**Cooled autosampler for ion chromatography**

**Who needs it and why**
- Public water laboratories and utilities, which buy by tender, test long runs of samples overnight and unattended.
- Staff rotate and chromatographs come from several makers. Connections must therefore be standard, and daily care simple.

**What it is**
- A benchtop autosampler. A needle draws from each vial in turn and injects into an ion chromatograph.

**Volume**
- 1,000 a year.

**Samples**
- 81 vials of 10 mL, 21 mm across and 50 mm high with cap, 1.3 kg in all when full. Alternatively, three plates of 127.76 × 85.48 mm.
- Samples at 6 °C or below in a 22 °C room.

**Injection**
- Draw up to 1 mL, settable in 1 µL steps, and deliver it against 7 bar.
- The chromatograph's side runs at up to 30 MPa.
- Wetted parts must bear acids and hydroxide. Sample must stay out of the metering device.
- Rinse the needle inside and out between samples.

**Handling and faults**
- The operator changes the needle without tools.
- A missing vial, or a needle that strikes something, is noticed before anything breaks.
- Leaks are reported and led to waste.
- Leave room for injection into a second chromatograph.

**Fits with**
- Tube of 1.59 mm with 10-32 coned fittings at the injection point.
- Mains 100 to 240 V by an IEC C14 inlet, 200 W at most; USB type B; relay contacts.
- Electrical safety to IEC 61010-1.

**Limits**
- Closed, without leads and hoses: 500 mm wide, 580 mm deep, 400 mm high.
- 32 kg at most, for two people to lift.

**The maker**
- Builds laboratory instruments in small series. There are no press tools for sheet metal, and one fitter builds each unit with hand tools.

---

**What the brief asks of the machine**

The forces are small: a needle that must seal, a plunger against 7 bar, and 1.3 kg of vials to move. The hard parts are keeping 81 vials cold while a needle comes and goes, and keeping liquid away from mains.

**1. Turn the samples, not the arm**

A fixed field of 9 × 9 vials at 23 mm pitch is 205 mm square, and three plates side by side need 256 mm. That fits the width. But the arm then needs a second horizontal axis, and the lid must open over the whole field.

A carousel needs one traverse along a radius, and one opening. Three main trays of 19 and three outer trays of 8 give 81 places on a 280 mm plate. Each main tray also holds a plate between four lugs. The needle reaches radii from 40 to 192 mm, so the same line serves vials, wash port and injection port.

**2. A lid that the arm opens itself**

The fixed lid leaves a 120° mouth, closed by a 122° cover on the same axis. A motor for the cover would need a driver and a lead of its own. Instead, two rollers on the arm take the cover's grip between them: one opens it on the way in and the other shuts it. By hand it swings 120°, which lets a tray out. A 5 N magnetic catch holds it shut, and its switch reports that.

**3. Cold without a compressor**

The well takes an estimated 19 W in a 22 °C room. For that, a compressor brings a refrigerant circuit and vibration. Two 40 mm thermoelectric modules do it, with an estimated 22 W available.

- The tub is spun aluminium, 2 mm thick, in foam. Cold blocks are bonded under it, so the modules' screws don't pierce the wet floor.
- Two screws of 800 N press each module: 1,600 N / 1,600 mm² = 1 MPa, less what the gasket takes.
- A 50 mm fan under the lid sends an estimated 4 L/s down through the plate, out through four fin packs and back round the vials. The air warms by at most 19 / (1.2 × 1,005 × 0.004) = 4 K.
- Condensate drains to a pump and leaves at the rear.

**4. A loop to hold the sample**

Drawing into the syringe would carry sample into its seals. A 1.2 mL loop lies between needle and syringe: 1,570 mm of tube with a 1 mm bore holds 1.23 mL, against a draw of 1 mL. The syringe gives 1 mL over 60 mm. One motor step on a 2 mm lead is 0.01 mm, or 0.17 µL.

The needle rinses in a blind well of 4 mm bore. The wash liquid leaves the needle, rises round it and spills to waste.

**5. A needle that seals, and gives way**

The PEEK needle slides in its holder against a spring of 1.35 N/mm. It presses 9 N at rest and 12 N on the port's 40° seat. At 7 bar the liquid lifts a 1 mm tip with only 0.7 × 0.79 = 0.55 N.

In a crash the needle gives 3 mm, and a flag trips a sensor after 1 mm. At 30 mm/s that leaves 67 ms to stop. A sprung foot holds the vial down, and one of its rods shows whether a vial is there.

**6. Four axes, sized**

- **Carousel:** about 2.5 kg at 0.1 m is 0.025 kg m². Reaching 120°/s in 0.2 s takes 0.26 N m. The motor's 0.4 N m through 20:120 teeth gives 2.4 N m at standstill, and the drive is rated 1.5. Two 6002 bearings carry the spindle.
- **Traverse:** about 1 kg at 1.5 m/s² takes 1.5 N, and cover and catch an estimated 10 N. A 0.28 N m motor on a 6.4 mm pulley radius gives 44 N at standstill, and the drive is rated 30.
- **Lift:** a belt might need a brake. On a Tr8x2 screw, 2 N of weight turns back with only 2 × 2 / (2π) = 0.6 N mm, which friction and the motor's detent should hold. Seat and foot springs ask under 20 N of a rated 50.
- **Plunger:** 16.7 mm² × 0.7 MPa = 12 N, plus seal friction, against a rated 150 N. At 150 N the screw needs 150 × 2 / (2π) / 0.4 = 120 N mm of the motor's 280. The rail's block then takes 150 × 36.5 = 5.5 N m, to be checked against its catalogue.

The beam is an aluminium bar, 10 × 80 mm, across the 370 mm bay. The needle's 13 N acts 56 mm in front of its middle. The beam twists by about 0.1 mrad, or 0.02 mm at the tip.

**7. Wet in front, mains behind**

A steel bulkhead parts the sample bay from supply and controller. The right frame runs on to the rear and walls the tubes' chase off from the mains. The deck's sunk front falls to a gutter over a drip tray. That tray has a leak sensor, and an overflow 4 mm above the sensor's underside with a hose of its own.

**Leads and tubes**

- A ten-core flat cable rolls behind the beam to a small board on the arm.
- Fine tubes run in clips under the roof. The last stretches to needle and port hang free.

**How the pieces are made, at 1,000 a year**

- Chassis and covers: steel of 1 to 2 mm, cut by laser, folded and coated. No press tool is needed. Clinch nuts take the screws, and pilot pins place the two frames and the left column.
- Front, deck, lid and cover: moulded PC-ABS with draft and walls of 2.5 to 2.8 mm, since their curves and seals can't be folded.
- Trays: moulded PP.
- Arm and syringe drive: mostly milled aluminium, with rails pushed against dowels.
- Wash port and well: turned PPSU. The injection port is moulded PPSU with cut threads.
- Bought: motors, rails, belts, syringe, both valves, needle, fans, modules, pump and supply.

**Order of assembly**

1. Base pan, fascia, carousel drive and drip tray.
2. Tub with fins, modules and sinks; then plate and deck.
3. Columns and frames; lid, cover and ports; bulkhead and controller.
4. The needle arm, built on its beam and lowered onto pins.
5. The roof, with syringe unit and valve bay hung under it.
6. Guard, rear panel, needle, upper panel and covers. Then teach the axes.

**Service**

The upper panel swings up on friction hinges. Roof windows reach the arm's belt and the controller, and a hatch below reaches the carousel's belt.

**Check against the brief**

- 81 vials or three plates: met.
- 6 °C: to be tested. The estimate is 4 °C, but only 3 W are spare, and a warmer room leaves the vials warmer.
- 1 mL in 1 µL steps: met by travel and step; accuracy to be tested.
- 7 bar: met by force; the seal is to be tested. 30 MPa: the valve is rated 34; its tubes and fittings are to be tested.
- Acids and hydroxide: PEEK, PPSU and PTFE in the sample's path; to be tested with the users' liquids.
- Sample out of the syringe: not shown. The sample spreads along the tube: in laminar flow its middle runs at up to twice the mean speed, so 1 mL can reach 2 mL along a line that holds an estimated 1.9 from needle to syringe valve, loop included. A longer loop or an air gap has to be worked out, and a full draw is to be tested. Rinse inside and out: provided; carry-over to be tested.
- Needle change: one thumb screw frees the holder; the tube's joint is to be tried by hand.
- Missing vial, needle that strikes something: sensors provided; stopping in time is to be tested.
- Leaks: led away from the deck's sunk front and the ports. A leak behind the valve plate falls on the lid first, and the deck behind the lid has no gutter. It needs one, or a tray under the valves; to be tested.
- Second chromatograph: met for room, with a blanked opening of the same pattern. All six motor drivers are taken, so a second valve needs its own.
- Fittings: the injection port is 10-32 coned, for 1.6 mm tube. The injection valve's ports are drawn without threads and must be ordered to match.
- C14 and 100 to 240 V: met; the supply takes 90 to 264 V.
- USB and relay contacts: rear openings provided; the controller's connectors aren't in the model yet, and are to be added and tested.
- 200 W: to be tested. Modules, fans, pump and light take 107 W, and the two valves 24 × 1.8 = 43 W. Four more motors, the controller and the supply's losses come on top, so which motors may run together must be worked out.
- IEC 61010-1: not met while the bay is open; the rest is to be tested.
- Size: met, about 450 × 516 × 355 mm over screw heads, tubing and the mains switch.
- Mass: met so far, 25 kg planned; a sum of the pieces with some vials gives about 28, against 32. Leads and door must fit into the rest.
- One fitter with hand tools: clinch nuts, pins and bearings are pressed in, so a hand press must be provided.
- Simple daily care: trays and needle come out by hand, but the plate is screwed down over the tub's wet floor. How to clean that is still to be settled.

The foot's spring stays open: it works at an estimated 335 to 690 MPa, so its fatigue life is to be calculated and tested. Trade-offs that I accept: a full main tray droops by an estimated 1.2 mm when lifted. The injection port's place must be taught. There is no emergency button; the rear switch cuts everything.

What I don't accept is the open bay, where a hand that reaches in for a tray can meet the moving needle. Before release, its front and right corner must get a clear door, and door and upper panel each a switch that cuts the motors' supply. The model doesn't have these yet: its bay is still open, with no door and neither switch. Three things have to be worked out: how the door hangs and opens clear of the upper panel and the syringe's guard; a new way for the injection port's tube, which hangs in that corner; and a circuit that cuts the six motor drivers but not the cooling, since both now share one 24 V feed.

design.py (build123d, millimetres) builds the pieces and their assembly, and ends with product, the parts list, where each made piece names the folder of its shop programs. Its other words: bodies: what moves as one, the first standing still; joins: how the copies of a body hold; joints: a tree, each at 0 in the pose drawn; stops: copies that meet at the end of a range; couples: gears, screws, belts and cables; followers: pushed along until they touch; springs: their two ends; cables: drawn only; order: each copy with the way it comes from, and how far; show: about six seconds of the product at work; pushed: stays until it is moved on; carries: the load of its use; yearly: how many are made in a year; spec: the ratings, loads, sizes and flows of such a product; drives: what moves each axis; tools: tool points with their payload. Part 1 of 5:

FILE: design.py
import math
from collections import namedtuple

from build123d import *


X, Y, Z = Vector(1, 0, 0), Vector(0, 1, 0), Vector(0, 0, 1)
ORIGIN = Vector(0, 0, 0)  # on the bench, under the middle of the foremost edge; the casing is built about it
CUT = Mode.SUBTRACT
STAND = (Align.CENTER, Align.CENTER, Align.MIN)

# Casing
WIDTH, DEPTH, HEIGHT = 445, 510, 355
SHEET, SKIN, WALL = 1.2, 1, 2.5  # chassis steel, cover steel, moulded wall
EDGE_BREAK = 0.3  # the cut edges of covers, rear panel and tube column are brushed round by so much and drawn square
BODY_X = 221
CHASSIS_X = BODY_X - SKIN
FRAME_X = 185  # half the width of the sample bay
FOOT_H = 6
PAN_Z = FOOT_H + SHEET
PAN_Y, PAN_LIP_Z, PAN_LIP_YS = 28, 27, (56, 80)  # the side lips reach over the front strip
SKIRT_Z = 8  # lower edge of fascia and covers
REAR_Y = DEPTH - SHEET
ROOF_Z, ROOF_T, ROOF_Y, ROOF_LIP_Z = 349, 2, 38, 317
ROOF_TOP = ROOF_Z + ROOF_T
ROOF_WINDOW_XS, ROOF_WINDOW_YS, ROOF_RIB_X, ROOF_RIB_W = (-165, 165), (185, 345), -100, 24  # the rib lies left of all that the arm sweeps
BULKHEAD_Y, FRAME_END_Y = 364, 386
FRAME_FLANGE, TAB = 27, 20
PIN_D, PIN_L, PIN_HEAD, PIN_PLAY = 4, 8, (6, 0.3), 0.2  # self-clinching pilot pins for the uprights and the beam
COLUMN_Y, COLUMN_END_Y = 32.5, 95
BRACKET_Y = 175
TUBE_SLOT_X, TUBE_SLOT_W, TUBE_SLOT_Z, TUBE_GATE_Z = 203, 18, (127, 238), 182
TUBE_GATE_H, GATE_PLUG_L, GATE_LIP = 5, 23, 0.7
BULKHEAD_VENTS = [(27, 149, 20, 6), (23, 157, 12, 4), (129, 149, 10, 4), (127, 139, 8, 3)]  # x, z, length, height
BULKHEAD_HOLES, BULKHEAD_HOLE_D = ((134, 138), (129, 133)), 2  # four small vents: their x and z
COLUMN_CLIP_AT = (47, 222)
COVER_Y, COVER_SEAM_Z, GUTTER_Z = 34.5, 333, 78
STRIP_L, STRIP_W, STRIP_CORNER, STRIP_YS = 360, 44, 1, (68, 482)
SHELF_Z, SHELF_W = 230, 300

# Front
PANEL_Z, CREASE, SLOPE_TOP_Y = 240, (10, 335), 32
BLEND = 1.2  # round the fronts of upper panel and fascia
COVE = 0.5  # the radius of a moulding's inside corners, as a share of its wall
BROW_W, BROW_H, BROW_SEAM = 309, 1, 1.6  # the middle of the slope, between two seams
TAB_X, TAB_W, TAB_Z, TAB_SEAM, SEAM_DEPTH = 192, 11.5, 339, 1, 2  # break-out tabs for tubes
LENS_H, LENS_TILT, LENS_WALL, LENS_AT = 25, 25, 2, (0, 6, 341)
LENS_ARCS = ((2000, 3.45), (170, 9.6))  # radius and degrees from the middle
BUTTON_X, BUTTON_D = 106, 8
LAMP_XS = (-113, -95, -64, 67, 115)
INDICATOR_L, INDICATOR_W, INDICATOR_DEPTH, INDICATOR_XS = 240, 12, 8, (-80, 0, 92)
TONGUE_W, TONGUE_L, TONGUE_T, TONGUE_Z, TONGUE_PEGS = 45, 59, 3, 324.5, (-32, -48)
BADGE_W, BADGE_H, BADGE_T, BADGE_DROP, BADGE_PEG_X, TONGUE_GAP = 53, 23, 5.5, 15, 12, 0.4
FASCIA_Z, FASCIA_LEAN, FASCIA_GROOVE_Z, FASCIA_RETURN = 100, (1, 15), 13, (203, 76)
SHUT_OFF = 3.5  # degrees to the pull, of an edge along which a mould's halves meet
POST_W, POST_Y = 36, 17
HINGE_X, HINGE_Y, HINGE_Z, HINGE_FOOT, PANEL_OPEN = 172, 52, 347.5, 28, 90
HINGE_HOLES, HINGE_TAPS = (-33, -45), (6, 14)

# Deck, lid and cover, about the carousel's axis
CAROUSEL = Vector(-20, 198, 0)
DECK_Z, DECK_T = 100, 2.8
GATE_ROOM = 0.8  # from the deck's left edge to the frame, for what is left of the mould's gate
DECK_ROOT_R = 1  # round the hollows on the underside, clear of the base pan's front flange
RIM_RI, RIM_RO, RIM_STEP_R, RIM_Z = 143, 154, 162, 106
BOTTLE_AT, BOTTLE_D = (-133, 56), 38
GUTTER_X, GUTTER_W, GUTTER_YS, DRAIN_Y = 173, 16, (34, 180), 44
SUMP_XS, SUMP_YS, SUMP_DEPTH, SUMP_DRAIN = (163, 181), (168, 206), 20, (172, 176)  # room under the injection port to draw its fitting out
FIELD_XS, FIELD_YS, FIELD_DEPTHS = (-180, 170), (32.5, 92), (1.5, 3.5)  # the sunk front of the deck falls toward the gutter
GUTTER_RIB_YS = (46, 105)
LID_Z, LID_FRONT, LID_END = 127.5, 12, 240
LID_EARS = (20, 75, 116.3)  # the last is the cover's stop
DUCT_XS, DUCT_YS, DUCT_ZS = (26, 136), (14, 70), (134, 140)
BLOWER, BLOWER_Z, BLOWER_PITCH, BLOWER_EARS, BLOWER_GUARD_T = (50, 15), 92, 40, (40, 130, 220), 1.2  # on the carousel's axis: side and height; three corners hang from the lid
SHROUD_D, SHROUD_T, SHROUD_GAP, AIR_SENSOR, AIR_SENSOR_SIZE = 67, 1.6, 1.5, (-2, 29), (4, 6)
LID_LEAD_D, LID_LEAD_Y, LID_CLIP = 2.5, 58, (40, 38)  # the leads leave through the duct's roof
CATCH_X, CATCH, CATCH_EARS = 118, (26, 6.5, 5), (9, 23, 2)  # the cover's magnet and switch; its ears' x, y and thickness
STRIKE, STRIKE_TAB, STRIKE_Y, STRIKE_DRAFT = (20, 1, 5), (22, 2, 8.5), 10.4, 0.6
LINER_T, LINER_CORNER = 4, 6
LINER_PLAN = [(-30, -44), (-30, 36), (20, 36), (20, 76), *[(148 * math.cos(a := math.radians(31 + 23 * k)), 148 * math.sin(a)) for k in range(10)]]
COVER_R, COVER_Z, COVER_HEM_Z, COVER_CLEAR, COVER_SECTOR = 160, 131, 102, 0.6, 122
COVER_OPEN, COVER_TRAVEL = 90, 120
GLIDE_W, GLIDE_T, GLIDE_ENDS = 2, 0.8, (4, 121)  # under the cover's hem, between these angles, clear of the mould's gate
COVER_RIB = [(-76, -133), (-49, -116), (-30, -64), (12, -24)]
HUB_D, HUB_Z, PIVOT_D, PIVOT_TOP = 44, 137, 12, 138
GRIP_PLAN, GRIP_H, GRIP_WALL = [(24, -6), (24, -18), (120, -24), (146, -50), (146, -29), (122, -8)], 12, 2
GRIP_BOSSES = [(60, -13), (127, -22)]

# Carousel and trays
PLATE_D, PLATE_Z, PLATE_T, CAROUSEL_POSE = 280, 63, 3, -38
PLATE_WINDOW_R, PLATE_SPOKE = (20, 32.5), 10
TRAY_L, TRAY_W = 127.76, 85.48  # ANSI/SLAS microplate footprint
TRAY_R, TRAY_H, TRAY_T, TRAY_CORNER, TRAY_PLAY = 37.5, 20, 2, 12, 0.25
PEG_D, PEG_TIP, PEG_LS = 8, 4, (1.5, 3.5)  # straight to the first length and coned to the second
HANDLE_XS, HANDLE_W, HANDLE_H, HANDLE_T, HANDLE_LIP, HANDLE_ROOT_X = (127, 139), 36, 32, 2.4, 3, 112  # the main tray's grip
FIN_XS, FIN_H, FIN_T = (77, 91), 30, 2.6  # the outer tray's
LUG_X, LUG_L, LUG_H, LUG_T = 87, 10, 3, 2  # four lugs on a main tray take a microplate between them
VIAL_D, VIAL_H, CAP_H, VIAL_PITCH = 21, 50, 11, 23
MAIN_PLACES = [(TRAY_R + TRAY_W / 2 + (row - 1.5) * VIAL_PITCH * math.sqrt(3) / 2, (2.25 - k - row % 2 / 2) * VIAL_PITCH) for row, count in enumerate((4, 5, 5, 5)) for k in range(count)]
OUTER_ROWS = ((127.5, 5, 10.4), (104.5, 3, 12.7))  # radius, places, degrees between them
OUTER_PLACES = [(r * math.cos(a := math.radians((k - (n - 1) / 2) * step)), r * math.sin(a)) for r, n, step in OUTER_ROWS for k in range(n)]
MAIN_PEGS, OUTER_PEGS = (MAIN_PLACES[4], MAIN_PLACES[8]), (OUTER_PLACES[0], OUTER_PLACES[4])
SEGMENTS = (0, 120, 240)

# Carousel drive
BRIDGE_Z, BRIDGE_T, BRIDGE_W, BRIDGE_FOOT, BRIDGE_YS = 27, 2, 104, 19, (-130, 230)
BEARING_6002, BEARING_ZS = (15, 32, 9), (25, 39)
HOUSING_D, HOUSING_FLANGE, HOUSING_SPIGOT_D, HOUSING_TOP, HOUSING_PCD = 40, (64, 5), 38, 57, 52
TUB_HOLE, TUB_SEAL_GRIP, TUB_SEAL_LIP = 46, 0.4, (2, 1.5)  # the grommet round the housing: its squeeze, and the width and height of its lips
SEAL_WASHER, DISC_SPRING = (7, 4.3, 1), (8, 4.2, 1.65)  # four nested discs under each of a module's screws, as fitted
SEAL, SEAL_Z = (20, 32, 7), 49
SPINDLE_END, SPINDLE_D, SPINDLE_FLAT, SPINDLE_FLANGE, SPINDLE_PCD = 11.8, 12, 5, (38, 5), 26
SPINDLE_PLAY, SPINDLE_TAP = 0.02, (5, 10)
BELT_PITCH, BELT_W, BELT_T, SMALL_TEETH, LARGE_TEETH = 2, 6, 0.6, 20, 120
BELT_Z, BELT_CENTRES = 16.5, 202.5  # a 550 belt
DISC_D, DISC_T, DISC_Z, DISC_SLOTS = 92, 1, 11.5, 24
INDEX_Y, INDEX_EAR, INDEX_GROMMET_Y, INDEX_GROMMET_D, INDEX_LANE_X, INDEX_CLIP_YS = -53, (8.5, 2), -80, 8, 45, (-30, 65, 160)
HATCH_W, HATCH_YS, HATCH_LAP = 92, (-68, 228), 10

# Cooling
TUB_Z, TUB_T, TUB_R, TUB_TOP, TUB_CORNER = 52, 2, (144.5, 146.5), 99.8, 6
TUB_STAYS = (36, 120)
PACK_R, PACK_L, PACK_H, PACK_T, PACK_PITCH, PACK_WALLS = 72, 40, 7, 0.3, 3, 48  # four packs of folded fins stand in a square on the tub's floor
RIM_SEAL = (303.6, 291.4, 5)  # sponge in the deck's channel; the tub's edge presses a third into it
FOAM_T, FOAM_R = 10, 157
TEC_X, TEC, COLD_BLOCK, COLD_SCREW_Y = 104, (40, 4), (40, 64, 10), 26
COLD_WINGS = (120, 5)  # length and thickness of the cold block's upper part, which spreads the cold under a pack
TEC_GASKET, TEC_WINDOW, GASKET_CORNER = (62, 80, 6), (41, 58), 1.5  # sponge round a module, squeezed to the module's height
SINK_W, SINK_H, SINK_BASE, SINK_FIN, SINK_FINS, SINK_LANE, SINK_YS, SINK_SENSOR_Y = 64, 29, 7, 1.4, 12, 9, (-86, 164), 150
SINK_Z, SINK_STAY_Y, SPACER_D = TUB_Z - COLD_BLOCK[2] - TEC[1], 85, 8
TUB_DRAIN, TUB_DRAIN_D, TUB_DRAIN_SUNK = (85, -100), 6, 8
TUB_SENSOR, TUB_SENSOR_SIZE, TUB_CUT_OUT, TUB_CUT_OUT_SIZE = (-60, 112), (7, 6), (-84, 73), (16, 5)
DRIP_XS, DRIP_YS, DRIP_TOP, DRIP_T = (128, 182), (34, 190), 41, 2
DRIP_FLOOR = [(DRIP_YS[0], 29), (50, 28), (70, 28), (DRIP_YS[1], 31)]  # y and z: it falls from both ends to the leak sensor
DRIP_OUTLET, DRIP_OUTLET_D, DRIP_WEIR_D, ELBOW = Vector(165, 146, 33), 10, 20, (10, 15)  # an overflow 4 above the sensor; the elbow's drop and reach
LEAK_AT, PUMP_AT, PUMP_HEAD, PUMP_MOTOR, PUMP_FOOT = Vector(171, 60, 29), Vector(155, 92, 37), (36, 26, 36), (28, 40), (18, 23, 3)
FAN_AT, FAN_PITCH, FAN_T, FAN_GUARD_T = (60, 110), 105, 25, 1.6

# Bought motors and guides
MOTOR, MOTOR_PITCH, MOTOR_PILOT, SHORT_MOTOR, LONG_MOTOR = 42.3, 31, 22, 34, 40  # NEMA 17
LEAD_D, LEAD, LEAD_L, NUT_PCD, NUT_FLANGE = 8, 2, 111, 16, 3.5  # Tr8x2
Guide = namedtuple("Guide", "rail_w rail_h pitch width length height holes tap")
MGN12, MGN9 = Guide(12, 8, 25, 27, 45.4, 13, (20, 20), 3.5), Guide(9, 6.5, 20, 20, 40, 10, (16, 15), 3)
RAIL_SINK, BEARING_625, PRESS = 3.5, (5, 16, 5), 0.02
BUFFER_D, FORK_EAR, FLAG, DOWEL_HOLE, M3_WASHER = 6, 8, (3, 16), 2.99, (7, 3.2, 0.5)
STOP_PIN, STOP_PROUD, BUFFER_BORE, BUFFER_H = (3, 16), 8, 2.8, 7  # each buffer is a sleeve stretched over a pin
HOME_SHORT = 1  # a home fork stands so far short of its stop, where the flag still covers it
DATUM, DATUM_PROUD = (3, 8), 1.5  # each rail is pushed against two dowels
ENCODER_TAIL = 9  # the traverse motor's rear shaft
PLATE, SHELF_REACH, SHELF_SCREW_X = 8, 24, 15  # the plates of lift and syringe; from their face to the lead screw

# Needle arm, about the parked needle
ARM = Vector(154, CAROUSEL.Y, 0)
TRAVERSE, LIFT, FOOT_RISE = (-134, 18), (-62, 17), 59  # from stop to stop
INJECT_X, LIFT_TRAVEL, LIFT_SAMPLE, LIFT_WASH = 15, 15, -60, -58  # where the needle works
LIFT_XS, LIFT_Y, LIFT_ZS = (-54, 12), 30, (150, 298)
LIFT_SCREW_X, LIFT_RAIL_X, LIFT_RAIL_ZS, LIFT_BLOCK_Z, LIFT_FLAG = -32, -2, (162, 282), 245, (-42, 234)
CARRIAGE_X, CARRIAGE_FRONT, CARRIAGE_ZS, CARRIAGE_BACK = -46, -8, (228, 258, 270), 7.5
ROD_X, ROD_D, ROD_THREAD, BUSH_D, CLIP_D, CLIP_T = 7, 3, 8.5, 4.5, 2.3, 0.6
SPRING_ZS, SPRING = (173, 266), (6.5, 0.5, 52, 143)  # outside, wire, coils, free length: 2.4 N and 335 MPa at rest, 5 N and 690 MPa on the wash port
VIAL_FOOT, VIAL_FOOT_Z, NEEDLE_D, NEEDLE_TIP_Z, SHEATH_D, SHEATH_Z = (21, 12, 9), 128, 2.4, 131, 3.2, 196.5
NEEDLE_POINT, NEEDLE_TIP_D, NEEDLE_BORE = (1.6, 8), 1, 0.5  # the slim end: diameter and length
NEEDLE_GIVE, SEAT_PRESS, COLLAR_Z, NEEDLE_SPRING = 3, 2, 236, (4.9, 0.7, 21, 29)  # as SPRING: 9 N at rest, 12 N on the seat and 13 N at its stop
NEEDLE_GATE, HOLDER_PLAY, HOLDER_EAR, HOLDER_TOP, HOLDER_SCREW = (6, 4), 0.03, (-18, 6), 271, (-12, 263)  # the gate's width and end; the ear's end and thickness; the screw's x and z
VANE_YS, VANE_T, VANE_TIP, VANE_PRESS, KEY_Y, UNION = (-9.5, 8.5), 3, 0.8, 0.05, -6, (7, 10)  # the needle's flag and the pin that keeps it from turning
BEAM_RISE, SENSOR_EAR, SENSOR_PEG, NEEDLE_SENSOR_Y = 5, (-9, 2), (-4, 3), 7  # the two forks on the carriage: the light's height, the screw's place and the ear's thickness, the peg's place
ROLLERS, ROLLER_Z, ROLLER_ARM_T = [(-14, -22), (-20, -55)], 137, 5  # the rear one opens the cover and the front one shuts it
BEAM_Y = ARM.Y + LIFT_Y + PLATE + MGN12.height
BEAM_T, BEAM_ZS, BEAM_LEAD_IN, RAIL_Z, RAIL_XS, BLOCK_X, TRAVERSE_FLAG = 10, (240, 320), 2, 268, (-40, 180), -22, (-22, 247)
PULLEY_XS, PULLEY_Z, TENSION = (-66, 174), 298, 2  # a 520 belt
CLAMP_XS, CLAMP_ZS, CLAMP_T, CLAMP_SLIT = (-44, -20), (283, 297), 11, (3.3, 0.8)
GROOVE_D, GROOVE_RISE, GROOVE_XS = 1.25, 0.1, [x + BELT_PITCH / 2 - sum(CLAMP_XS) / 2 for x in range(*CLAMP_XS, BELT_PITCH)]  # one for each of the belt's teeth
TAIL_YS, TAIL_ZS, TAIL_TAB = (-16, 80), (260, 301, 322, 343), 17  # the carriage's cable bracket
JUNCTION_L, JUNCTION_W, JUNCTION_AT, JUNCTION_HOLES, JUNCTION_STANDOFF = 56, 38, (12, 323), [(-8, -14), (22, 13)], 6  # the board on it
JUNCTION_SOCKETS = {"flat cable": (-22, 0), "lift motor": (4, 12), "lift home": (-8, -2), "vial sensor": (18, 0), "needle sensor": (18, -10)}
FLAT_CORES, FLAT_Z, FLAT_CLAMP_X, FLAT_LOOP_X = 10, 332, 50, 165  # the flat cable: its clamp on the bulkhead and the end of its loop
FLAT_CLAMP, LEAD_CLIP, CLIP_RISE = (18, 12, 10.4, 1.2), (12, 10, 7, 3.4), 3  # length, width, and the window that lies so far over the base
MOTOR_CLIP_X, LEAD_LOOP_Z, LEAD_OVER_Z = -8, 209, 276.5  # the sensors' leads hang in a loop beside the lift, and go over its top

# Ports, about the parked needle
PORT_XS, PORT_YS, PORT_Z, PORT_TOE, PORT_NOTCH = (-10.5, 10.5), (-88, -29, 12), 121, 4, (7.5, -12)
WASH_D, WASH_BORE, WASH_BOTTOM, PORT_LIP = 11, 8, 58, 2
WELL_D, WELL_BORE, WELL_ZS, WELL_PLUG, WELL_PRESS, WELL_DRAIN_D, WELL_DRAIN_Z, WELL_SPOUT_Z = 6, 4, (71.5, 118), 5, 0.06, 2.5, 64.5, 48  # it holds 0.6 mL
BARB_DS, BARB_LS = (5.6, 7.2, 6.2), (4, 8)  # tip, crest and neck for a hose of bore 6; to the crest and to the shoulder
INJECT_D, INJECT_BOTTOM, INJECT_THREAD = 8, 106, (1, 13.5)  # thread: pitch, length
SEAT_D, SEAT_Z, CONE, DRILL_POINT = 0.6, 118.5, 40, 0.6  # the needle's seat; both cones of the port have that angle
TEN_32, INJECT_TAP, FERRULE_D, TUBE_PILOT = (4.83, 0.794), (4.05, 6.7, 5.4), 3.2, (1.65, 116.5)  # a 10-32 coned port: tap drill, its depth and the thread's
BRACKET_XS, BRACKET_WS, BRACKET_TOP, BRACKET_SLOT = (INJECT_X - 6.5, INJECT_X + 7, FRAME_X - ARM.X), (16, 40), 134, (13, 128, 3)  # the slots' y, z and play

# Syringe unit, about the syringe's axis
SYRINGE = Vector(-142.5, 63.5, 0)
PLUNGER, PLUNGER_EMPTY, THUMB_Z, THUMB_L = (-52, 11), 10, 186, 16  # from stop to stop; the syringe's stroke of 60 ends at the second
CASE_XS, CASE_YS, CASE_Z, SLOT_W, SLOT_TOP = (-175.5, -79.5), (73, 170), 146, 19, 290
DRIVE_XS = (CASE_XS[0] + SHEET - SYRINGE.X, CASE_XS[1] - SHEET - SYRINGE.X)
DRIVE_Y, DRIVE_ZS, FOOT_BLOCK, DRIVE_BLOCK_Z, DRIVE_FLAG = 60.5, (146, 257), (46, 26, 8.5), 226, (24, 218)
NUT_BLOCK_XS, NUT_BLOCK_H = (-13, 29), 26
SLIDE_W, SLIDE_T, SLIDE_Y, SLIDE_ZS, SLIDE_CHAMFER = 16, 4, 12.5, (153, 243), 2
VALVE_Z, VALVE_HEAD_D, VALVE_SCREW_X, VALVE_PORTS, BARREL_Z = 318, 28, 18, (0, 60, 180), 203
VALVE_PORT_L, NOSE_L, NOSE_SEAL = 7, 7, (5.3, 1, 1)  # the syringe's nose bears on a washer on the port's floor, and its shoulder stands clear
GUARD_XS, GUARD_Y, GUARD_T, GUARD_TOP, GUARD_SCREW_ZS = (-169, -111), 33.5, 2, 290, (255, 280)
GUARD_STRIP, GUARD_STRIP_XS, GUARD_STRIP_HOLE = (14, 1), (-166, -102), 4  # black rubber between guard and housing: width and thickness

# Valve bay
BAY_XS, BAY_Y, BAY_BOTTOM, BAY_X, BAY_ZS, BAY_D, BAY_SCREW, BAY_CHAMFER = (CASE_XS[1], -26), 120, 163, -52, (197, 272), 38, 17.5, 2
LOOP_Z, LOOP_D, LOOP_TURNS, TUBE_D = 320, 40, 12, 1.6  # 1570 of tube, bore 1: 1.2 mL

# Electrics
BOARD_L, BOARD_W, BOARD_T, BOARD_AT, BOARD_HOLES, STANDOFF_H = 240, 120, 1.6, (0, 447), ((-115, 0, 115), (-55, 55)), 10
BOARD_Z = SHELF_Z - SHEET + STANDOFF_H
USB_X, TERMINAL_X = -60, 60
SUPPLY, SUPPLY_AT = (215, 30, 115), (-40, 142)
INLET_AT, EARTH_AT, BULKHEAD_EARTH_AT, PAN_EARTH_AT = (-165, 120), (-120, 70), (-165, 70), (-190, 450)
GROMMET_D, DRAIN_GROMMET_D, GROMMETS = 26, 12.5, [(-110, 300), (60, 300), (20, FLAT_Z - 2)]  # left, right, and the flat cable's
LIGHT_AT = (50, 90)
ROOF_LANE = [(ROOF_RIB_X, 316), (ROOF_RIB_X, 178), (-68, 178), (-68, 153), (30, 153), (30, 114)]  # the leads to indicator and bay light go round the arm
TUBE_LANE_X, TUBE_LANE_Y, TUBE_CLIP_XS, TUBE_CLIP_Y, TUBE_CLIP_Z, TUBE_DROP_Z = 197, 77, (15, 135), 114, 257, 205  # the fine tubes' clips under the roof and on the tube column
TUBE_PITCH, UPPER_ROW, LOWER_ROW = 1.7, (1, -22, 153), (-1, -10, 140)  # their two rows in a clip: side, the x where they come up and the y where they go down
TUBE_CLIPS = [*[(x, TUBE_LANE_Y, X) for x in TUBE_CLIP_XS], (TUBE_LANE_X, TUBE_CLIP_Y, Y)]
ROOF_CLIPS = [*[(ROOF_RIB_X, y, Y) for y in (298, 248, 198)], *[(x, ROOF_LANE[3][1], X) for x in (-48, -18, 12)], (ROOF_LANE[-1][0], 135, Y), *TUBE_CLIPS]
CHASE_X, CHASE_VENT_ZS, HOSE_X = 203, range(143, 216, 8), 207
WASTE_Z, WASTE_FALL, CONDENSATE_Z, TUBES_Z = 18, 0.06, PUMP_AT.Z + PUMP_HEAD[2] / 2, 120  # wash waste and overflow leave at the right side's foot
SOCKETS = {  # the middle of each keyed socket on the controller
    "syringe motor": (-100, -47), "syringe valve": (-74, -47), "injection valve": (-46, -47), "traverse motor": (-20, -47), "carriage": (20, -47), "carousel motor": (48, -47),
    "indicator": (-98, 0), "syringe home": (-104, 11), "encoder": (-88, 11), "bay light": (-105, 22), "supply": (-104, 38),
    "traverse home": (66, -47), "index": (80, -47), "leak": (94, -47), "cooler": (108, -30), "fan": (108, -4), "pump": (108, 8), "tub thermistor": (108, 24), "sink thermistor": (108, 36),
    "blower": (86, 24), "air thermistor": (86, 40), "cover": (8, 35),
}
INDICATOR_SOCKET_X = 40


def grid(xs, ys, zs, origin=ORIGIN):
    """Every point with one of these x, y and z; each is a number or several."""
    xs, ys, zs = (v if isinstance(v, (tuple, list)) else (v,) for v in (xs, ys, zs))
    return [origin + Vector(x, y, z) for x in xs for y in ys for z in zs]


def ring(r, angles, z, origin=CAROUSEL):
    return [origin + Vector(r, 0, z).rotate(Axis.Z, a) for a in angles]


def pair(half, middle=0):
    return middle - half, middle + half


def pulley_r(teeth):
    return teeth * BELT_PITCH / (2 * math.pi) - 0.254


LEAN = math.degrees(math.atan2(CREASE[0], CREASE[1] - PANEL_Z))
RETURN_END = (FASCIA_RETURN[0] + (FASCIA_RETURN[1] - 0.5 - PAN_Y) * math.tan(math.radians(SHUT_OFF)), FASCIA_RETURN[1] - 0.5)  # of the inner edge of the fascia's return
LENS_PLACE = Pos(LENS_AT) * Rot(90 - LENS_TILT, 0, 0)
TONGUE_PLACE = Pos(0, (TONGUE_Z - PANEL_Z) * math.tan(math.radians(LEAN)), TONGUE_Z) * Rot(90 - LEAN, 0, 0)
COVER_PLACE = Pos(CAROUSEL) * Rot(0, 0, -COVER_OPEN)
PLATE_PLACE = Pos(CAROUSEL) * Rot(0, 0, CAROUSEL_POSE)
FLANGE_X = FRAME_X + 16
CLIP_ZS = (SPRING_ZS[0] - M3_WASHER[2] - CLIP_T, CARRIAGE_ZS[1] - FOOT_RISE - CLIP_T, CARRIAGE_ZS[2])  # spring seat, upper stop, lower stop
LIFT_SCREW = ARM + (LIFT_SCREW_X, LIFT_Y - SHELF_REACH, 0)
DRIVE_SCREW = SYRINGE + (0, DRIVE_Y - SHELF_REACH, 0)
CAROUSEL_MOTOR = CAROUSEL + (0, BELT_CENTRES, BRIDGE_Z)
TRAVERSE_MOTOR = Vector(PULLEY_XS[0], BEAM_Y + BEAM_T, PULLEY_Z)
TRAVERSE_BELT_Y = BEAM_Y - MGN12.height / 2
CLAMP_SLIT_Z = PULLEY_Z - pulley_r(SMALL_TEETH) - BELT_T
LIFT_HOME = ARM + (LIFT_FLAG[0], LIFT_Y, LIFT_FLAG[1] + LIFT[1] - HOME_SHORT)
DRIVE_HOME = SYRINGE + (DRIVE_FLAG[0], DRIVE_Y, DRIVE_FLAG[1] + PLUNGER_EMPTY)
TRAVERSE_HOME = Vector(ARM.X + TRAVERSE_FLAG[0] + TRAVERSE[1] - HOME_SHORT, BEAM_Y, TRAVERSE_FLAG[1])
VIAL_SENSOR, NEEDLE_SENSOR = Pos(ARM + (-ROD_X, 0, CARRIAGE_ZS[2])), Pos(ARM + (0, NEEDLE_SENSOR_Y, CARRIAGE_ZS[2])) * Rot(0, 0, -90)
UNION_Z = HOLDER_TOP + VANE_T
NOSE_Z = VALVE_Z - VALVE_HEAD_D / 2 + VALVE_PORT_L - NOSE_SEAL[2]
JUNCTION_PLACE = Location(Plane(ARM + (LIFT_XS[0] - JUNCTION_STANDOFF, *JUNCTION_AT), -Y, -X))
CONE_SLOPE = math.tan(math.radians(CONE / 2))
FERRULE_Z = INJECT_BOTTOM + INJECT_TAP[1] + (INJECT_TAP[0] - FERRULE_D) / 2 * DRILL_POINT
BLOWER_PLACE = Pos(CAROUSEL + Z * BLOWER_Z) * Rot(0, 0, BLOWER_EARS[0] - 45)
CATCH_AT = CAROUSEL + (CATCH_X, 0, LID_Z - WALL)
LID_LEADS = grid((*pair(4, LID_CLIP[0]), CATCH_X), LID_LEAD_Y, LID_Z - WALL)  # air thermistor, blower and cover switch
DATUMS = {
    "Beam": grid((RAIL_XS[0] + 10, RAIL_XS[1] - 10), BEAM_Y, RAIL_Z - (MGN12.rail_w + DATUM[0]) / 2),
    "Lift plate": grid(LIFT_RAIL_X - (MGN9.rail_w + DATUM[0]) / 2, LIFT_Y, (LIFT_RAIL_ZS[0] + 10, RAIL_Z), ARM),
    "Syringe plate": grid(-(MGN9.rail_w + DATUM[0]) / 2, DRIVE_Y, (DRIVE_ZS[0] + 18, DRIVE_ZS[1] - 10), SYRINGE),
}
BUFFERS = [
    *grid([ARM.X + BLOCK_X + end + way * (MGN12.length + BUFFER_D) / 2 for way, end in zip((-1, 1), TRAVERSE)], BEAM_Y, RAIL_Z + 10),
    *grid(LIFT_RAIL_X + 8, LIFT_Y, [LIFT_BLOCK_Z + end + way * (MGN9.length + BUFFER_D) / 2 for way, end in zip((-1, 1), LIFT)], ARM),
]
FRAME_SPOTS = [(-FLANGE_X, 55), (-FLANGE_X, 80), (-FLANGE_X, 125), (-FLANGE_X, 355), (FLANGE_X, BRACKET_Y + 13), (FLANGE_X, 225), (FLANGE_X, 355), (FLANGE_X, 480)]
FRAME_HOSTS = ["Left column"] * 2 + ["Left frame"] * 2 + ["Tube column"] + ["Right frame"] * 3
FOOT_PINS = {"Left column": grid(-FLANGE_X, 67, FOOT_H), "Left frame": grid(-FLANGE_X, (150, 330), FOOT_H), "Right frame": grid(FLANGE_X, (250, 455), FOOT_H)}
BEAM_PINS = grid(0, BEAM_Y + BEAM_T / 2, BEAM_ZS[0] - PIN_D / 2) + grid(0, BEAM_Y + BEAM_T + PIN_D / 2, (BEAM_ZS[0] + 10, BEAM_ZS[1] - 10))  # it lands on one and leans on two
PINS = [
    *[("Base pan", spot, Z) for spots in FOOT_PINS.values() for spot in spots],
    *[(frame, spot + X * side * (FRAME_X + SHEET), -X * side) for frame, side in (("Left frame", -1), ("Right frame", 1)) for spot in BEAM_PINS],
    ("Right frame", Vector(FRAME_X + SHEET, ARM.Y + BRACKET_SLOT[0], BRACKET_SLOT[1]), -X),
]
PILLARS = [(-176, 100), (193, 166), (-172, 350), (172, 350)]
SIDE_YS = (110, 480)
REAR_GROMMETS = [Vector(HOSE_X, REAR_Y, CONDENSATE_Z), Vector(CHASE_X, REAR_Y, TUBES_Z)]
WASTE_GROMMETS = [*grid(CHASSIS_X - SHEET, (ARM.Y, DRIP_OUTLET.Y), WASTE_Z), Vector(FRAME_X, ARM.Y, WASTE_Z + WASTE_FALL * (CHASSIS_X - SHEET - FRAME_X))]  # two in the base pan's lip, one in the right frame

# Screws: standard size, the way the heads face, where they bear, and for clinch nuts what lies under the head and the sheets that hold the nuts.
# Those on motors, pulleys, guides and carriages are set with thread locker.
Fix = namedtuple("Fix", "size way spots grip hosts", defaults=(0, ()))
SCREWS = {
    "Fascia screw": Fix("TAPPING 3.5x9.5", Y, grid((-160, 10, 180), PAN_Y + SHEET, (34, 80))),
    "Post screw": Fix("TAPPING 3.5x9.5", Y, grid(-202, COLUMN_Y + SHEET, (125, 215))),
    "Frame screw": Fix("ISO7380 M4x6", -Z, [Vector(x, y, FOOT_H) for x, y in FRAME_SPOTS], SHEET, FRAME_HOSTS),
    "Roof screw": Fix("ISO7380 M4x6", Z, [Vector(x, y, ROOF_TOP) for x, y in FRAME_SPOTS] + grid(pair(100), BULKHEAD_Y + 13, ROOF_TOP), ROOF_T, FRAME_HOSTS + ["Bulkhead"] * 2),
    "Left bulkhead screw": Fix("ISO7380 M4x6", -X, grid(-FRAME_X - SHEET, BULKHEAD_Y + 13, (60, 300)), SHEET, ["Bulkhead"] * 2),
    "Right bulkhead screw": Fix("ISO7380 M4x6", X, grid(FRAME_X + SHEET, BULKHEAD_Y + 13, (60, 300)), SHEET, ["Bulkhead"] * 2),
    "Shelf screw": Fix("ISO7380 M4x6", -Y, grid(pair(135), BULKHEAD_Y, SHELF_Z - 12), SHEET, ["Shelf"] * 2),
    "Rear screw": Fix("ISO7380 M4x6", Y, grid(pair(170), DEPTH, 18) + grid(pair(170), DEPTH, 338) + grid(pair(135), DEPTH, SHELF_Z - 12), SHEET, ["Base pan"] * 2 + ["Roof"] * 2 + ["Shelf"] * 2),
    "Left cover screw": Fix("ISO7380 M4x6", -X, grid(-BODY_X, SIDE_YS, 18) + grid(-BODY_X, (60, 480), 325) + grid(-BODY_X, COLUMN_Y + 13, 110) + grid(-BODY_X, DEPTH - 13, 175), SKIN, ["Base pan"] * 2 + ["Roof"] * 2 + ["Left column", "Rear panel"]),
    "Right cover screw": Fix("ISO7380 M4x6", X, grid(BODY_X, SIDE_YS, 18) + grid(BODY_X, (60, 480), 325) + grid(BODY_X, BRACKET_Y + 13, 255) + grid(BODY_X, DEPTH - 13, 175), SKIN, ["Base pan"] * 2 + ["Roof"] * 2 + ["Tube column", "Rear panel"]),
    "Left top screw": Fix("ISO7380 M4x6", -X, grid(-BODY_X, (80, 460), 340), SKIN, ["Roof"] * 2),
    "Right top screw": Fix("ISO7380 M4x6", X, grid(BODY_X, (80, 460), 340), SKIN, ["Roof"] * 2),
    "Flange screw": Fix("ISO7045 M3x6", -Z, grid(BODY_X - 8, COVER_Y + 8, PANEL_Z), 0, ["Right cover"]),
    "Column screw": Fix("ISO7045 M3x6", X, grid(-FRAME_X, 57, DECK_Z + 4), 0, ["Left column"]),
    "Bridge screw": Fix("ISO7380 M4x6", -Z, grid(pair(BRIDGE_W / 2 + 10), (-100, 205), FOOT_H, CAROUSEL), SHEET, ["Drive bridge"] * 4),
    "Hatch screw": Fix("ISO7380 M4x6", -Z, grid(pair(30), (HATCH_YS[0] - HATCH_LAP, HATCH_YS[1] + HATCH_LAP), FOOT_H - SHEET, CAROUSEL), SHEET, ["Base pan"] * 4),
    "Housing screw": Fix("ISO7380 M4x10", Z, ring(HOUSING_PCD / 2, (30, 150, 270), BRIDGE_Z + HOUSING_FLANGE[1]), HOUSING_FLANGE[1], ["Drive bridge"] * 3),
    "Carousel motor screw": Fix("ISO4762 M3x6", -Z, grid(pair(MOTOR_PITCH / 2), pair(MOTOR_PITCH / 2), -BRIDGE_T, CAROUSEL_MOTOR)),
    "Spindle screw": Fix("ISO7380 M5x10", -Z, grid(0, 0, DISC_Z - 1.2, CAROUSEL)),
    "Index sensor screw": Fix("ISO4762 M3x6", -Z, grid(pair(INDEX_EAR[0]), INDEX_Y, BRIDGE_Z - BRIDGE_T - INDEX_EAR[1], CAROUSEL), INDEX_EAR[1], ["Drive bridge"] * 2),
    "Tub pillar screw": Fix("ISO7380 M4x10", -Z, grid(*map(pair, TUB_STAYS), BRIDGE_Z - BRIDGE_T, CAROUSEL)),
    "Tub screw": Fix("ISO7380 M4x12", Z, grid(*map(pair, TUB_STAYS), TUB_Z + TUB_T + SEAL_WASHER[2], CAROUSEL)),
    "Cooler screw": Fix("ISO7380 M4x20", -Z, grid(pair(TEC_X), pair(COLD_SCREW_Y), SINK_Z - SINK_BASE - DISC_SPRING[2], CAROUSEL)),
    "Sink screw": Fix("ISO7380 M4x25", Z, grid(pair(TEC_X), SINK_STAY_Y, TUB_Z + TUB_T + SEAL_WASHER[2], CAROUSEL)),
    "Plate screw": Fix("ISO7380 M4x8", Z, ring(SPINDLE_PCD / 2, [CAROUSEL_POSE + a for a in SEGMENTS], PLATE_Z + PLATE_T)),
    "Drip tray screw": Fix("TAPPING 3.5x9.5", -Z, grid(DRIP_XS[0] + 15, (100, 175), FOOT_H) + grid(DRIP_XS[1] - 10, 100, FOOT_H)),
    "Leak sensor screw": Fix("TAPPING 2.9x9.5", Z, [LEAK_AT + Z * 10]),
    "Pump screw": Fix("TAPPING 2.9x9.5", Z, grid(pair(PUMP_FOOT[0]), *PUMP_FOOT[1:], PUMP_AT)),
    "Pillar screw": Fix("ISO7380 M4x8", -Z, [Vector(x, y, FOOT_H) for x, y in PILLARS]),
    "Deck screw": Fix("ISO7380 M4x10", Z, [Vector(x, y, DECK_Z) for x, y in PILLARS]),
    "Lid screw": Fix("TAPPING 2.9x9.5", Z, ring(RIM_STEP_R, LID_EARS, RIM_Z + WALL)),
    "Blower screw": Fix("TAPPING 2.9x25", -Z, ring(BLOWER_PITCH / math.sqrt(2), BLOWER_EARS, BLOWER_Z - SHROUD_T)),
    "Catch screw": Fix("TAPPING 2.2x6.5", -Z, grid(pair(CATCH_EARS[0]), CATCH_EARS[1], -CATCH_EARS[2], CATCH_AT)),
    "Pivot screw": Fix("TAPPING 3.5x9.5", Z, grid(0, 0, PIVOT_TOP + 1, CAROUSEL)),
    "Grip screw": Fix("WOOD 3x10", -Z, [(COVER_PLACE * Pos(x, y, COVER_Z - WALL)).position for x, y in GRIP_BOSSES]),  # a countersunk screw for plastics
    "Port screw": Fix("TAPPING 2.9x13", Z, grid(0, (-78, -44), DECK_Z + PORT_TOE, ARM)),
    "Port clamp screw": Fix("ISO7045 M4x25", -Y, grid(0, -WASH_D / 2 - 25, 110, ARM)),
    "Port bracket screw": Fix("ISO7380 M4x6", -X, grid(FRAME_X - SHEET, ARM.Y - BRACKET_SLOT[0], BRACKET_SLOT[1]), SHEET, ["Right frame"]),
    "Left beam screw": Fix("ISO7380 M4x10", -X, grid(-FRAME_X - SHEET, BEAM_Y + BEAM_T / 2, (259, 312))),
    "Right beam screw": Fix("ISO7380 M4x10", X, grid(FRAME_X + SHEET, BEAM_Y + BEAM_T / 2, (259, 312))),
    "Traverse rail screw": Fix("ISO4762 M3x10", -Y, grid([RAIL_XS[0] + 10 + k * MGN12.pitch for k in (0, 2, 4, 5, 8)], BEAM_Y - MGN12.rail_h + RAIL_SINK, RAIL_Z)),
    "Traverse motor screw": Fix("ISO4762 M3x14", -Y, grid(pair(MOTOR_PITCH / 2), -BEAM_T, pair(MOTOR_PITCH / 2), TRAVERSE_MOTOR)),
    "Encoder screw": Fix("ISO4762 M3x6", Y, grid(pair(16), SHORT_MOTOR + 2, 0, TRAVERSE_MOTOR)),
    "Traverse home screw": Fix("ISO4762 M3x8", -Y, [TRAVERSE_HOME + (FORK_EAR, -2, 0)]),
    "Traverse block screw": Fix("ISO4762 M3x8", -Y, grid(pair(MGN12.holes[0] / 2, BLOCK_X), LIFT_Y + 3, pair(MGN12.holes[1] / 2, RAIL_Z), ARM)),
    "Belt clamp screw": Fix("ISO4762 M3x10", -Y, grid(pair(6, sum(CLAMP_XS) / 2), LIFT_Y + 3.2, CLAMP_ZS[0] + 4, ARM)),
    "Lift rail screw": Fix("ISO4762 M3x8", -Y, grid(LIFT_RAIL_X, LIFT_Y - MGN9.rail_h + RAIL_SINK, [LIFT_RAIL_ZS[0] + 10 + k * MGN9.pitch for k in (0, 2, 5)], ARM)),
    "Lift home screw": Fix("ISO4762 M3x8", -Y, [LIFT_HOME + (0, -2, FORK_EAR)]),
    "Lift block screw": Fix("ISO4762 M3x10", -Y, grid(pair(MGN9.holes[1] / 2, LIFT_RAIL_X), LIFT_Y - MGN9.height - CARRIAGE_BACK, pair(MGN9.holes[0] / 2, LIFT_BLOCK_Z), ARM)),
    "Lift nut screw": Fix("ISO4762 M3x10", Z, grid(pair(NUT_PCD / 2), 0, CARRIAGE_ZS[2] + NUT_FLANGE, LIFT_SCREW)),
    "Lift motor screw": Fix("ISO4762 M3x8", -Z, grid(pair(MOTOR_PITCH / 2), pair(MOTOR_PITCH / 2), LIFT_ZS[1] + 3.5, LIFT_SCREW)),
    "Lift shelf screw": Fix("ISO4762 M3x14", Z, grid(pair(SHELF_SCREW_X), SHELF_REACH + PLATE / 2, LIFT_ZS[1] + PLATE, LIFT_SCREW)),
    "Vial sensor screw": Fix("ISO4762 M3x6", Z, [(VIAL_SENSOR * Pos(SENSOR_EAR[0], 0, SENSOR_EAR[1])).position]),
    "Needle sensor screw": Fix("ISO4762 M3x6", Z, [(NEEDLE_SENSOR * Pos(SENSOR_EAR[0], 0, SENSOR_EAR[1])).position]),
    "Cable bracket screw": Fix("ISO7380 M3x8", -X, grid(LIFT_XS[0] - SHEET, LIFT_Y + PLATE / 2, (266, 282), ARM)),
    "Carriage board screw": Fix("ISO7045 M3x6", -X, [(JUNCTION_PLACE * Pos(x, y, BOARD_T)).position for x, y in JUNCTION_HOLES]),
    "Roller arm screw": Fix("ISO7380 M3x10", -Z, grid((-36, -20), LIFT_Y + PLATE / 2, LIFT_ZS[0] - ROLLER_ARM_T, ARM)),
    "Roller screw": Fix("ISO4762 M3x12", -Z, [ARM + (x, y, ROLLER_Z) for x, y in ROLLERS]),
    "Syringe rail screw": Fix("ISO4762 M3x8", -Y, grid(0, DRIVE_Y - MGN9.rail_h + RAIL_SINK, [DRIVE_ZS[1] - 5 - k * MGN9.pitch for k in (0, 3, 4)], SYRINGE)),
    "Syringe home screw": Fix("ISO4762 M3x8", -Y, [DRIVE_HOME + (0, -2, FORK_EAR)]),
    "Foot block screw": Fix("ISO4762 M3x14", Y, grid((-16, 40), DRIVE_Y + PLATE, DRIVE_ZS[0] + PLATE / 2, SYRINGE)),
    "Syringe block screw": Fix("ISO4762 M3x30", -Y, grid(pair(MGN9.holes[1] / 2), DRIVE_Y - MGN9.height - 27.5, pair(MGN9.holes[0] / 2, DRIVE_BLOCK_Z), SYRINGE)),
    "Syringe nut screw": Fix("ISO4762 M3x10", Z, grid(0, pair(NUT_PCD / 2), DRIVE_BLOCK_Z + NUT_BLOCK_H / 2 + NUT_FLANGE, DRIVE_SCREW)),
    "Syringe motor screw": Fix("ISO4762 M3x8", -Z, grid(pair(MOTOR_PITCH / 2), pair(MOTOR_PITCH / 2), DRIVE_ZS[1] + 3.5, DRIVE_SCREW)),
    "Syringe shelf screw": Fix("ISO4762 M3x14", Z, grid(pair(SHELF_SCREW_X), SHELF_REACH + PLATE / 2, DRIVE_ZS[1] + PLATE, DRIVE_SCREW)),
    "Slide screw": Fix("ISO10642 M3x10", -Y, grid(0, SLIDE_Y - SLIDE_T, pair(8, DRIVE_BLOCK_Z), SYRINGE)),
    "Right case screw": Fix("ISO7045 M3x8", X, grid(CASE_XS[1], 88, 168) + grid(CASE_XS[1], SYRINGE.Y + DRIVE_Y + PLATE / 2, (163, 246))),
    "Left case screw": Fix("ISO7045 M3x8", -X, grid(CASE_XS[0], SYRINGE.Y + DRIVE_Y + PLATE / 2, (163, 246))),
    "Stay screw": Fix("ISO7045 M3x20", -X, grid(-FRAME_X - SHEET, 88, 161)),
    "Syringe valve screw": Fix("ISO7045 M3x8", -Y, grid(pair(VALVE_SCREW_X, SYRINGE.X), CASE_YS[0], VALVE_Z)),
    "Guard screw": Fix("ISO7045 M3x8", -Y, grid(GUARD_STRIP_XS[1], CASE_YS[0] - GUARD_STRIP[1] - GUARD_T, GUARD_SCREW_ZS), GUARD_T + GUARD_STRIP[1], ["Syringe housing"] * 2),
    "Hanger screw": Fix("ISO7380 M4x6", Z, grid((CASE_XS[0] + 12, CASE_XS[1] - 12), (100, 155), ROOF_TOP) + grid(pair(11, BAY_X - 3), BAY_Y + 13, ROOF_TOP), ROOF_T, ["Syringe housing"] * 4 + ["Valve plate"] * 2),

    "Valve plate screw": Fix("ISO7380 M4x6", X, grid(BAY_XS[0] + SHEET, CASE_YS[1] - 10, (200, 320)), SHEET, ["Syringe housing"] * 2),
    "Loop screw": Fix("ISO7380 M4x6", -Y, grid(BAY_X, BAY_Y - 2, LOOP_Z), 2, ["Valve plate"]),
    "Blank screw": Fix("ISO7045 M3x6", -Y, [Vector(BAY_X + s * BAY_SCREW, BAY_Y, BAY_ZS[0] - s * BAY_SCREW) for s in (-1, 1)], SHEET, ["Valve blank"] * 2),
    "Injection valve screw": Fix("ISO7045 M3x8", -Y, [Vector(BAY_X + s * BAY_SCREW, BAY_Y, BAY_ZS[1] - s * BAY_SCREW) for s in (-1, 1)]),
    "Hinge screw": Fix("ISO7380 M3x6", Z, [Vector(x + dx, HINGE_Y + HINGE_TAPS[1], ROOF_TOP) for x in pair(HINGE_X) for dx in pair(HINGE_TAPS[0])]),
    "Panel screw": Fix("TAPPING 3.5x13", Y, grid(pair(HINGE_X), HINGE_Y - HINGE_FOOT + 3, [HINGE_Z + dz for dz in HINGE_HOLES])),
    "Indicator screw": Fix("TAPPING 2.2x6.5", -Plane(LENS_PLACE).z_dir, [(LENS_PLACE * Pos(x, 0, -INDICATOR_DEPTH - BOARD_T)).position for x in INDICATOR_XS]),
    "Supply screw": Fix("ISO7380 M4x6", -Y, grid(pair(75, SUPPLY_AT[0]), BULKHEAD_Y, pair(25, SUPPLY_AT[1]))),
    "Board screw": Fix("ISO7045 M3x6", Z, grid(*BOARD_HOLES, BOARD_Z + BOARD_T, Vector(*BOARD_AT))),
    "Fan screw": Fix("ISO7380 M4x35", Y, grid(pair(FAN_PITCH / 2, FAN_AT[0]), DEPTH + FAN_GUARD_T, pair(FAN_PITCH / 2, FAN_AT[1]))),
    "Inlet screw": Fix("ISO7045 M3x8", Y, grid(pair(20, INLET_AT[0]), DEPTH + 3, INLET_AT[1]), 3, ["Rear panel"] * 2),
}
PITCH = {3: 0.5, 4: 0.7, 5: 0.8, 6: 1}
CLEAR = {2.2: 2.4, 2.9: 3.2, 3: 3.4, 3.5: 3.9, 4: 4.5, 5: 5.5}
CLINCH = {3: (4.2, 6.3, 1.5), 4: (5.4, 7.9, 2)}  # shank, body, height


def thread_of(size):
    """Diameter and length of a screw of that standard size."""
    return tuple(float(v) for v in size.split()[1].lstrip("M").split("x"))


THICKNESS = {"Roof": ROOF_T, "Drive bridge": BRIDGE_T, "Right cover": SKIN}
CLINCHES = [(host, thread_of(fix.size)[0], spot - fix.way * (fix.grip + THICKNESS.get(host, SHEET)), -fix.way) for fix in SCREWS.values() for host, spot in zip(fix.hosts, fix.spots)]


# ---------------------------------------------------------------- features, each added to the part that is being built


def facing(spot, way, x_dir=None):
    return Location(Plane(origin=spot, x_dir=x_dir, z_dir=way))


def block(xs, ys, zs, mode=Mode.ADD):
    with Locations((min(xs), min(ys), min(zs))):
        Box(abs(xs[1] - xs[0]), abs(ys[1] - ys[0]), abs(zs[1] - zs[0]), align=Align.MIN, mode=mode)


def rods(spots, way, d, length, mode=Mode.ADD, draft=0):
    """A round from each spot along way; with draft it narrows toward its far end."""
    with Locations(*[facing(spot, way) for spot in spots]):
        if draft:
            Cone(d / 2, d / 2 - length * math.tan(math.radians(draft)), length, align=STAND, mode=mode)
        else:
            Cylinder(d / 2, length, align=STAND, mode=mode)


def disc(d, zs, at=(0, 0), mode=Mode.ADD):
    rods([Vector(*at, zs[0])], Z, d, zs[1] - zs[0], mode)


def spots_of(name, origin=ORIGIN, depth=0):
    """The points on those screws' axes that lie so deep under their heads."""
    return [spot - origin - SCREWS[name].way * depth for spot in SCREWS[name].spots]


def clearance(*names, origin=ORIGIN):
    for name in names:
        d, length = thread_of(SCREWS[name].size)
        rods(spots_of(name, origin), -SCREWS[name].way, CLEAR[d], length, CUT)


def counterbored(*names, origin=ORIGIN):
    for name in names:
        clearance(name, origin=origin)
        rods(spots_of(name, origin), SCREWS[name].way, 6, 20, CUT)


def tapped(spots, way, d, depth, through=False):
    rods(spots, way, d, depth, CUT)
    if not through:
        rods(spots, way, d - PITCH[d], depth + 2 * PITCH[d], CUT)


def threads_for(*names, origin=ORIGIN, through=0):
    """Tapped holes for those screws: 1.5 past their tips, or on through so much more metal."""
    for name in names:
        d, length = thread_of(SCREWS[name].size)
        tapped(spots_of(name, origin), -SCREWS[name].way, d, length + (through or 1.5), bool(through))


def nut_holes(sheet):
    """For the nuts and pins that are pressed into that sheet, and for the base pan's pins under it."""
    for host, d, spot, way in CLINCHES:
        if host == sheet:
            rods([spot - (CAROUSEL if sheet == "Drive bridge" else ORIGIN)], -way, CLINCH[d][0], 2.5, CUT)
    for host, spot, way in PINS:
        if host == sheet:
            rods([spot], way, PIN_D, SHEET, CUT)
    if sheet in FOOT_PINS:
        rods(FOOT_PINS[sheet], Z, PIN_D + PIN_PLAY, PIN_L, CUT)


def datum_holes(plate, origin=ORIGIN):
    rods([spot - origin for spot in DATUMS[plate]], Y, DOWEL_HOLE, BEAM_T, CUT)


def outline(plane, points, radius=0):
    with BuildSketch(plane) as sketch:
        Polygon(*points, align=None)
        if radius:
            fillet(sketch.vertices(), radius)
    return sketch.sketch


def slots(places, length, width, depth, radius=None):
    """Openings through a wall, each about its place and along that place's x; round-ended unless a corner radius is given."""
    with BuildSketch() as sketch:
        SlotOverall(length, width) if radius is None else RectangleRounded(length, width, radius)
    extrude([place * sketch.face() for place in places], depth, both=True, mode=CUT)


def turned(points, mode=Mode.ADD):
    revolve(outline(Plane.XZ, points), Axis.Z, mode=mode)


def flange(start, end, out, up, length, t=SHEET, relief=6):
    """An edge flange of inside radius t. Its outside corner runs from start to end; the sheet reaches it along out and goes on along up."""
    start, run = Vector(start), Vector(end) - Vector(start)
    way, plane = run.normalized(), Plane(origin=start, x_dir=out, z_dir=out.cross(up))
    notch = outline(plane, [(0, 0), (0, t), (-3 * t, t), (-3 * t, 0)]).translate(-way * relief)
    extrude(notch, run.length + 2 * relief, dir=way, mode=CUT)
    with BuildSketch(plane) as section:
        with BuildLine():
            FilletPolyline((-3 * t, 0), (0, 0), (0, length), radius=2 * t)
            FilletPolyline((-3 * t, t), (-t, t), (-t, length), radius=t)
            Line((-3 * t, 0), (-3 * t, t))
            Line((0, length), (-t, length))
        make_face()
    extrude(section.sketch, run.length, dir=way)


def drafted(plane, width, height, depth, draft, radius=0, mode=Mode.ADD):
    """A box about the plane's origin that narrows along the plane's normal."""
    with BuildSketch(plane) as sketch:
        RectangleRounded(width, height, radius) if radius else Rectangle(width, height)
    extrude(sketch.sketch, depth, taper=draft, mode=mode)


def across(points, half, mode=Mode.ADD):
    """A side profile of (y, z) points, run along x to both sides."""
    extrude(outline(Plane.YZ, points), half, both=True, mode=mode)


def pilots(spots, way, d, depth, mode=CUT):
    """Moulded holes for tapping screws of that size."""
    rods(spots, way, 0.82 * d, depth, mode, draft=0.6)


def bosses(spots, way, d, length, body):
    """Screw bosses whose mouths are at the spots, grown along way to the wall of that body and cored down to it."""
    with BuildPart() as outside:
        rods(spots, way, 2 * d, length, draft=-0.6)
        add(body(WALL / 2), mode=Mode.INTERSECT)
    with BuildPart() as inside:
        pilots(spots, way, d, length, Mode.ADD)
        add(body(WALL), mode=Mode.INTERSECT)
    add(outside.part)
    add(inside.part, mode=CUT)


def sector(radius, start, end):
    """Corners of a wedge that holds the sector between those angles."""
    return [(0, 0), *[(1.5 * radius * math.cos(a := math.radians(start + (end - start) * k / 4)), 1.5 * radius * math.sin(a)) for k in range(5)]]


# ---------------------------------------------------------------- chassis and covers


def make_base_pan():
    with BuildPart() as part:
        block(pair(CHASSIS_X), (PAN_Y, REAR_Y), (FOOT_H, PAN_Z))
        lip = PAN_LIP_Z - FOOT_H
        flange((-FRAME_X + 1, PAN_Y, FOOT_H), (FASCIA_RETURN[0] - 1, PAN_Y, FOOT_H), -Y, Z, DECK_Z - DECK_T - FOOT_H, relief=3)
        flange((-CHASSIS_X, PAN_LIP_YS[0], FOOT_H), (-CHASSIS_X, REAR_Y - 6, FOOT_H), -X, Z, lip)
        flange((CHASSIS_X, PAN_LIP_YS[1], FOOT_H), (CHASSIS_X, REAR_Y - 6, FOOT_H), X, Z, lip)
        flange((-CHASSIS_X + 6, REAR_Y, FOOT_H), (FRAME_X - 3, REAR_Y, FOOT_H), Y, Z, lip)
        # Air inlets right under the heat sinks' fins, the hatch to the carousel's belt, and the earth stud
        slots([Pos(CAROUSEL + (x, 13 * (k - 4.5), FOOT_H)) for x in pair(TEC_X) for k in range(10)], SINK_W - 8, 8, 2)
        slots([Pos(CAROUSEL + (0, sum(HATCH_YS) / 2, FOOT_H))], HATCH_W, HATCH_YS[1] - HATCH_YS[0], 2, 6)
        disc(4, (FOOT_H, PAN_Z), PAN_EARTH_AT, CUT)
        rods(WASTE_GROMMETS[:2], X, DRAIN_GROMMET_D, SHEET, CUT)  # for the wash port's hose and the drip tray's
        clearance("Frame screw", "Bridge screw", "Drip tray screw", "Pillar screw", "Fascia screw")
        nut_holes("Base pan")
    return part.part


def make_belt_hatch():
    """Through it the carousel's belt is tensioned and changed"""
    with BuildPart() as part:
        with BuildSketch(Plane.XY.offset(FOOT_H - SHEET)):
            with Locations((0, sum(HATCH_YS) / 2)):
                RectangleRounded(HATCH_W + 2 * HATCH_LAP, HATCH_YS[1] - HATCH_YS[0] + 4 * HATCH_LAP, 6)
        extrude(amount=SHEET)
        clearance("Hatch screw", origin=CAROUSEL)
    return part.part


def make_base_strip():
    with BuildPart() as part:
        with BuildSketch():
            RectangleRounded(STRIP_L, STRIP_W, STRIP_CORNER)
        extrude(amount=FOOT_H)
    return part.part


def side_frame(side, front, back, short=0):
    """An upright of the sample bay's wall, with flanges outward at foot and head that end so far short of its back."""
    x = side * FRAME_X
    block((x, x + side * SHEET), (front, back), (PAN_Z, ROOF_Z))
    start = front + 6 if side < 0 else front + 26
    for z, out in ((PAN_Z, -Z), (ROOF_Z, Z)):
        flange((x, start, z), (x, back - short, z), out, X * side, FRAME_FLANGE, relief=start - front)


def make_left_frame():
    with BuildPart() as part:
        side_frame(-1, COLUMN_END_Y + 0.5, FRAME_END_Y)
        clearance("Left bulkhead screw", "Left beam screw")
        nut_holes("Left frame")
    return part.part


def make_right_frame():
    """Runs back to the rear panel, and so walls the tubes' chase off from the electrics"""
    with BuildPart() as part:
        side_frame(1, BRACKET_Y + 2, REAR_Y, 14)
        block(pair(SHEET, FRAME_X), (REAR_Y - 4, REAR_Y), (ROOF_TOP - TAB - 2, ROOF_Z), CUT)  # clears the roof's lip
        rods(WASTE_GROMMETS[2:], X, DRAIN_GROMMET_D, SHEET, CUT)
        clearance("Right bulkhead screw", "Right beam screw")
        nut_holes("Right frame")
    return part.part


def make_left_column():
    with BuildPart() as part:
        side_frame(-1, COLUMN_Y, COLUMN_END_Y)
        flange((-FRAME_X, COLUMN_Y, PAN_Z + 6), (-FRAME_X, COLUMN_Y, ROOF_Z - 6), -Y, -X, CHASSIS_X - FRAME_X)
        flange((-CHASSIS_X, COLUMN_Y, PAN_Z + 6), (-CHASSIS_X, COLUMN_Y, ROOF_LIP_Z - 2), -X, Y, TAB, relief=30)
        clearance("Post screw", "Stay screw")
        nut_holes("Left column")
    return part.part


def make_tube_column():
    with BuildPart() as part:
        block((FRAME_X, CHASSIS_X), (BRACKET_Y, BRACKET_Y + SHEET), (PAN_Z, ROOF_Z))
        flange((CHASSIS_X, BRACKET_Y, PAN_LIP_Z + 3), (CHASSIS_X, BRACKET_Y, ROOF_LIP_Z - 2), X, Y, TAB, relief=40)
        for z, out in ((PAN_Z, -Z), (ROOF_Z, Z)):
            flange((FRAME_X + 5, BRACKET_Y, z), (FRAME_X + FRAME_FLANGE, BRACKET_Y, z), out, Y, TAB + 1)
        # The tubes' slot, the gate through which they are laid in, and holes for ties
        slots([facing((TUBE_SLOT_X, BRACKET_Y, sum(TUBE_SLOT_Z) / 2), Y, Z)], TUBE_SLOT_Z[1] - TUBE_SLOT_Z[0], TUBE_SLOT_W, 2)
        block((FRAME_X, TUBE_SLOT_X), pair(2, BRACKET_Y), pair(TUBE_GATE_H / 2, TUBE_GATE_Z), CUT)
        rods(grid(TUBE_SLOT_X, BRACKET_Y, (109, 122)), Y, 3, SHEET, CUT)
        rods(grid((FRAME_X + 3.5, FRAME_X + 8.5), BRACKET_Y, 103), Y, 2, SHEET, CUT)
        rods(grid(HOSE_X, BRACKET_Y, CONDENSATE_Z), Y, DRAIN_GROMMET_D, SHEET, CUT)  # for the condensate's hose
        nut_holes("Tube column")
    return part.part
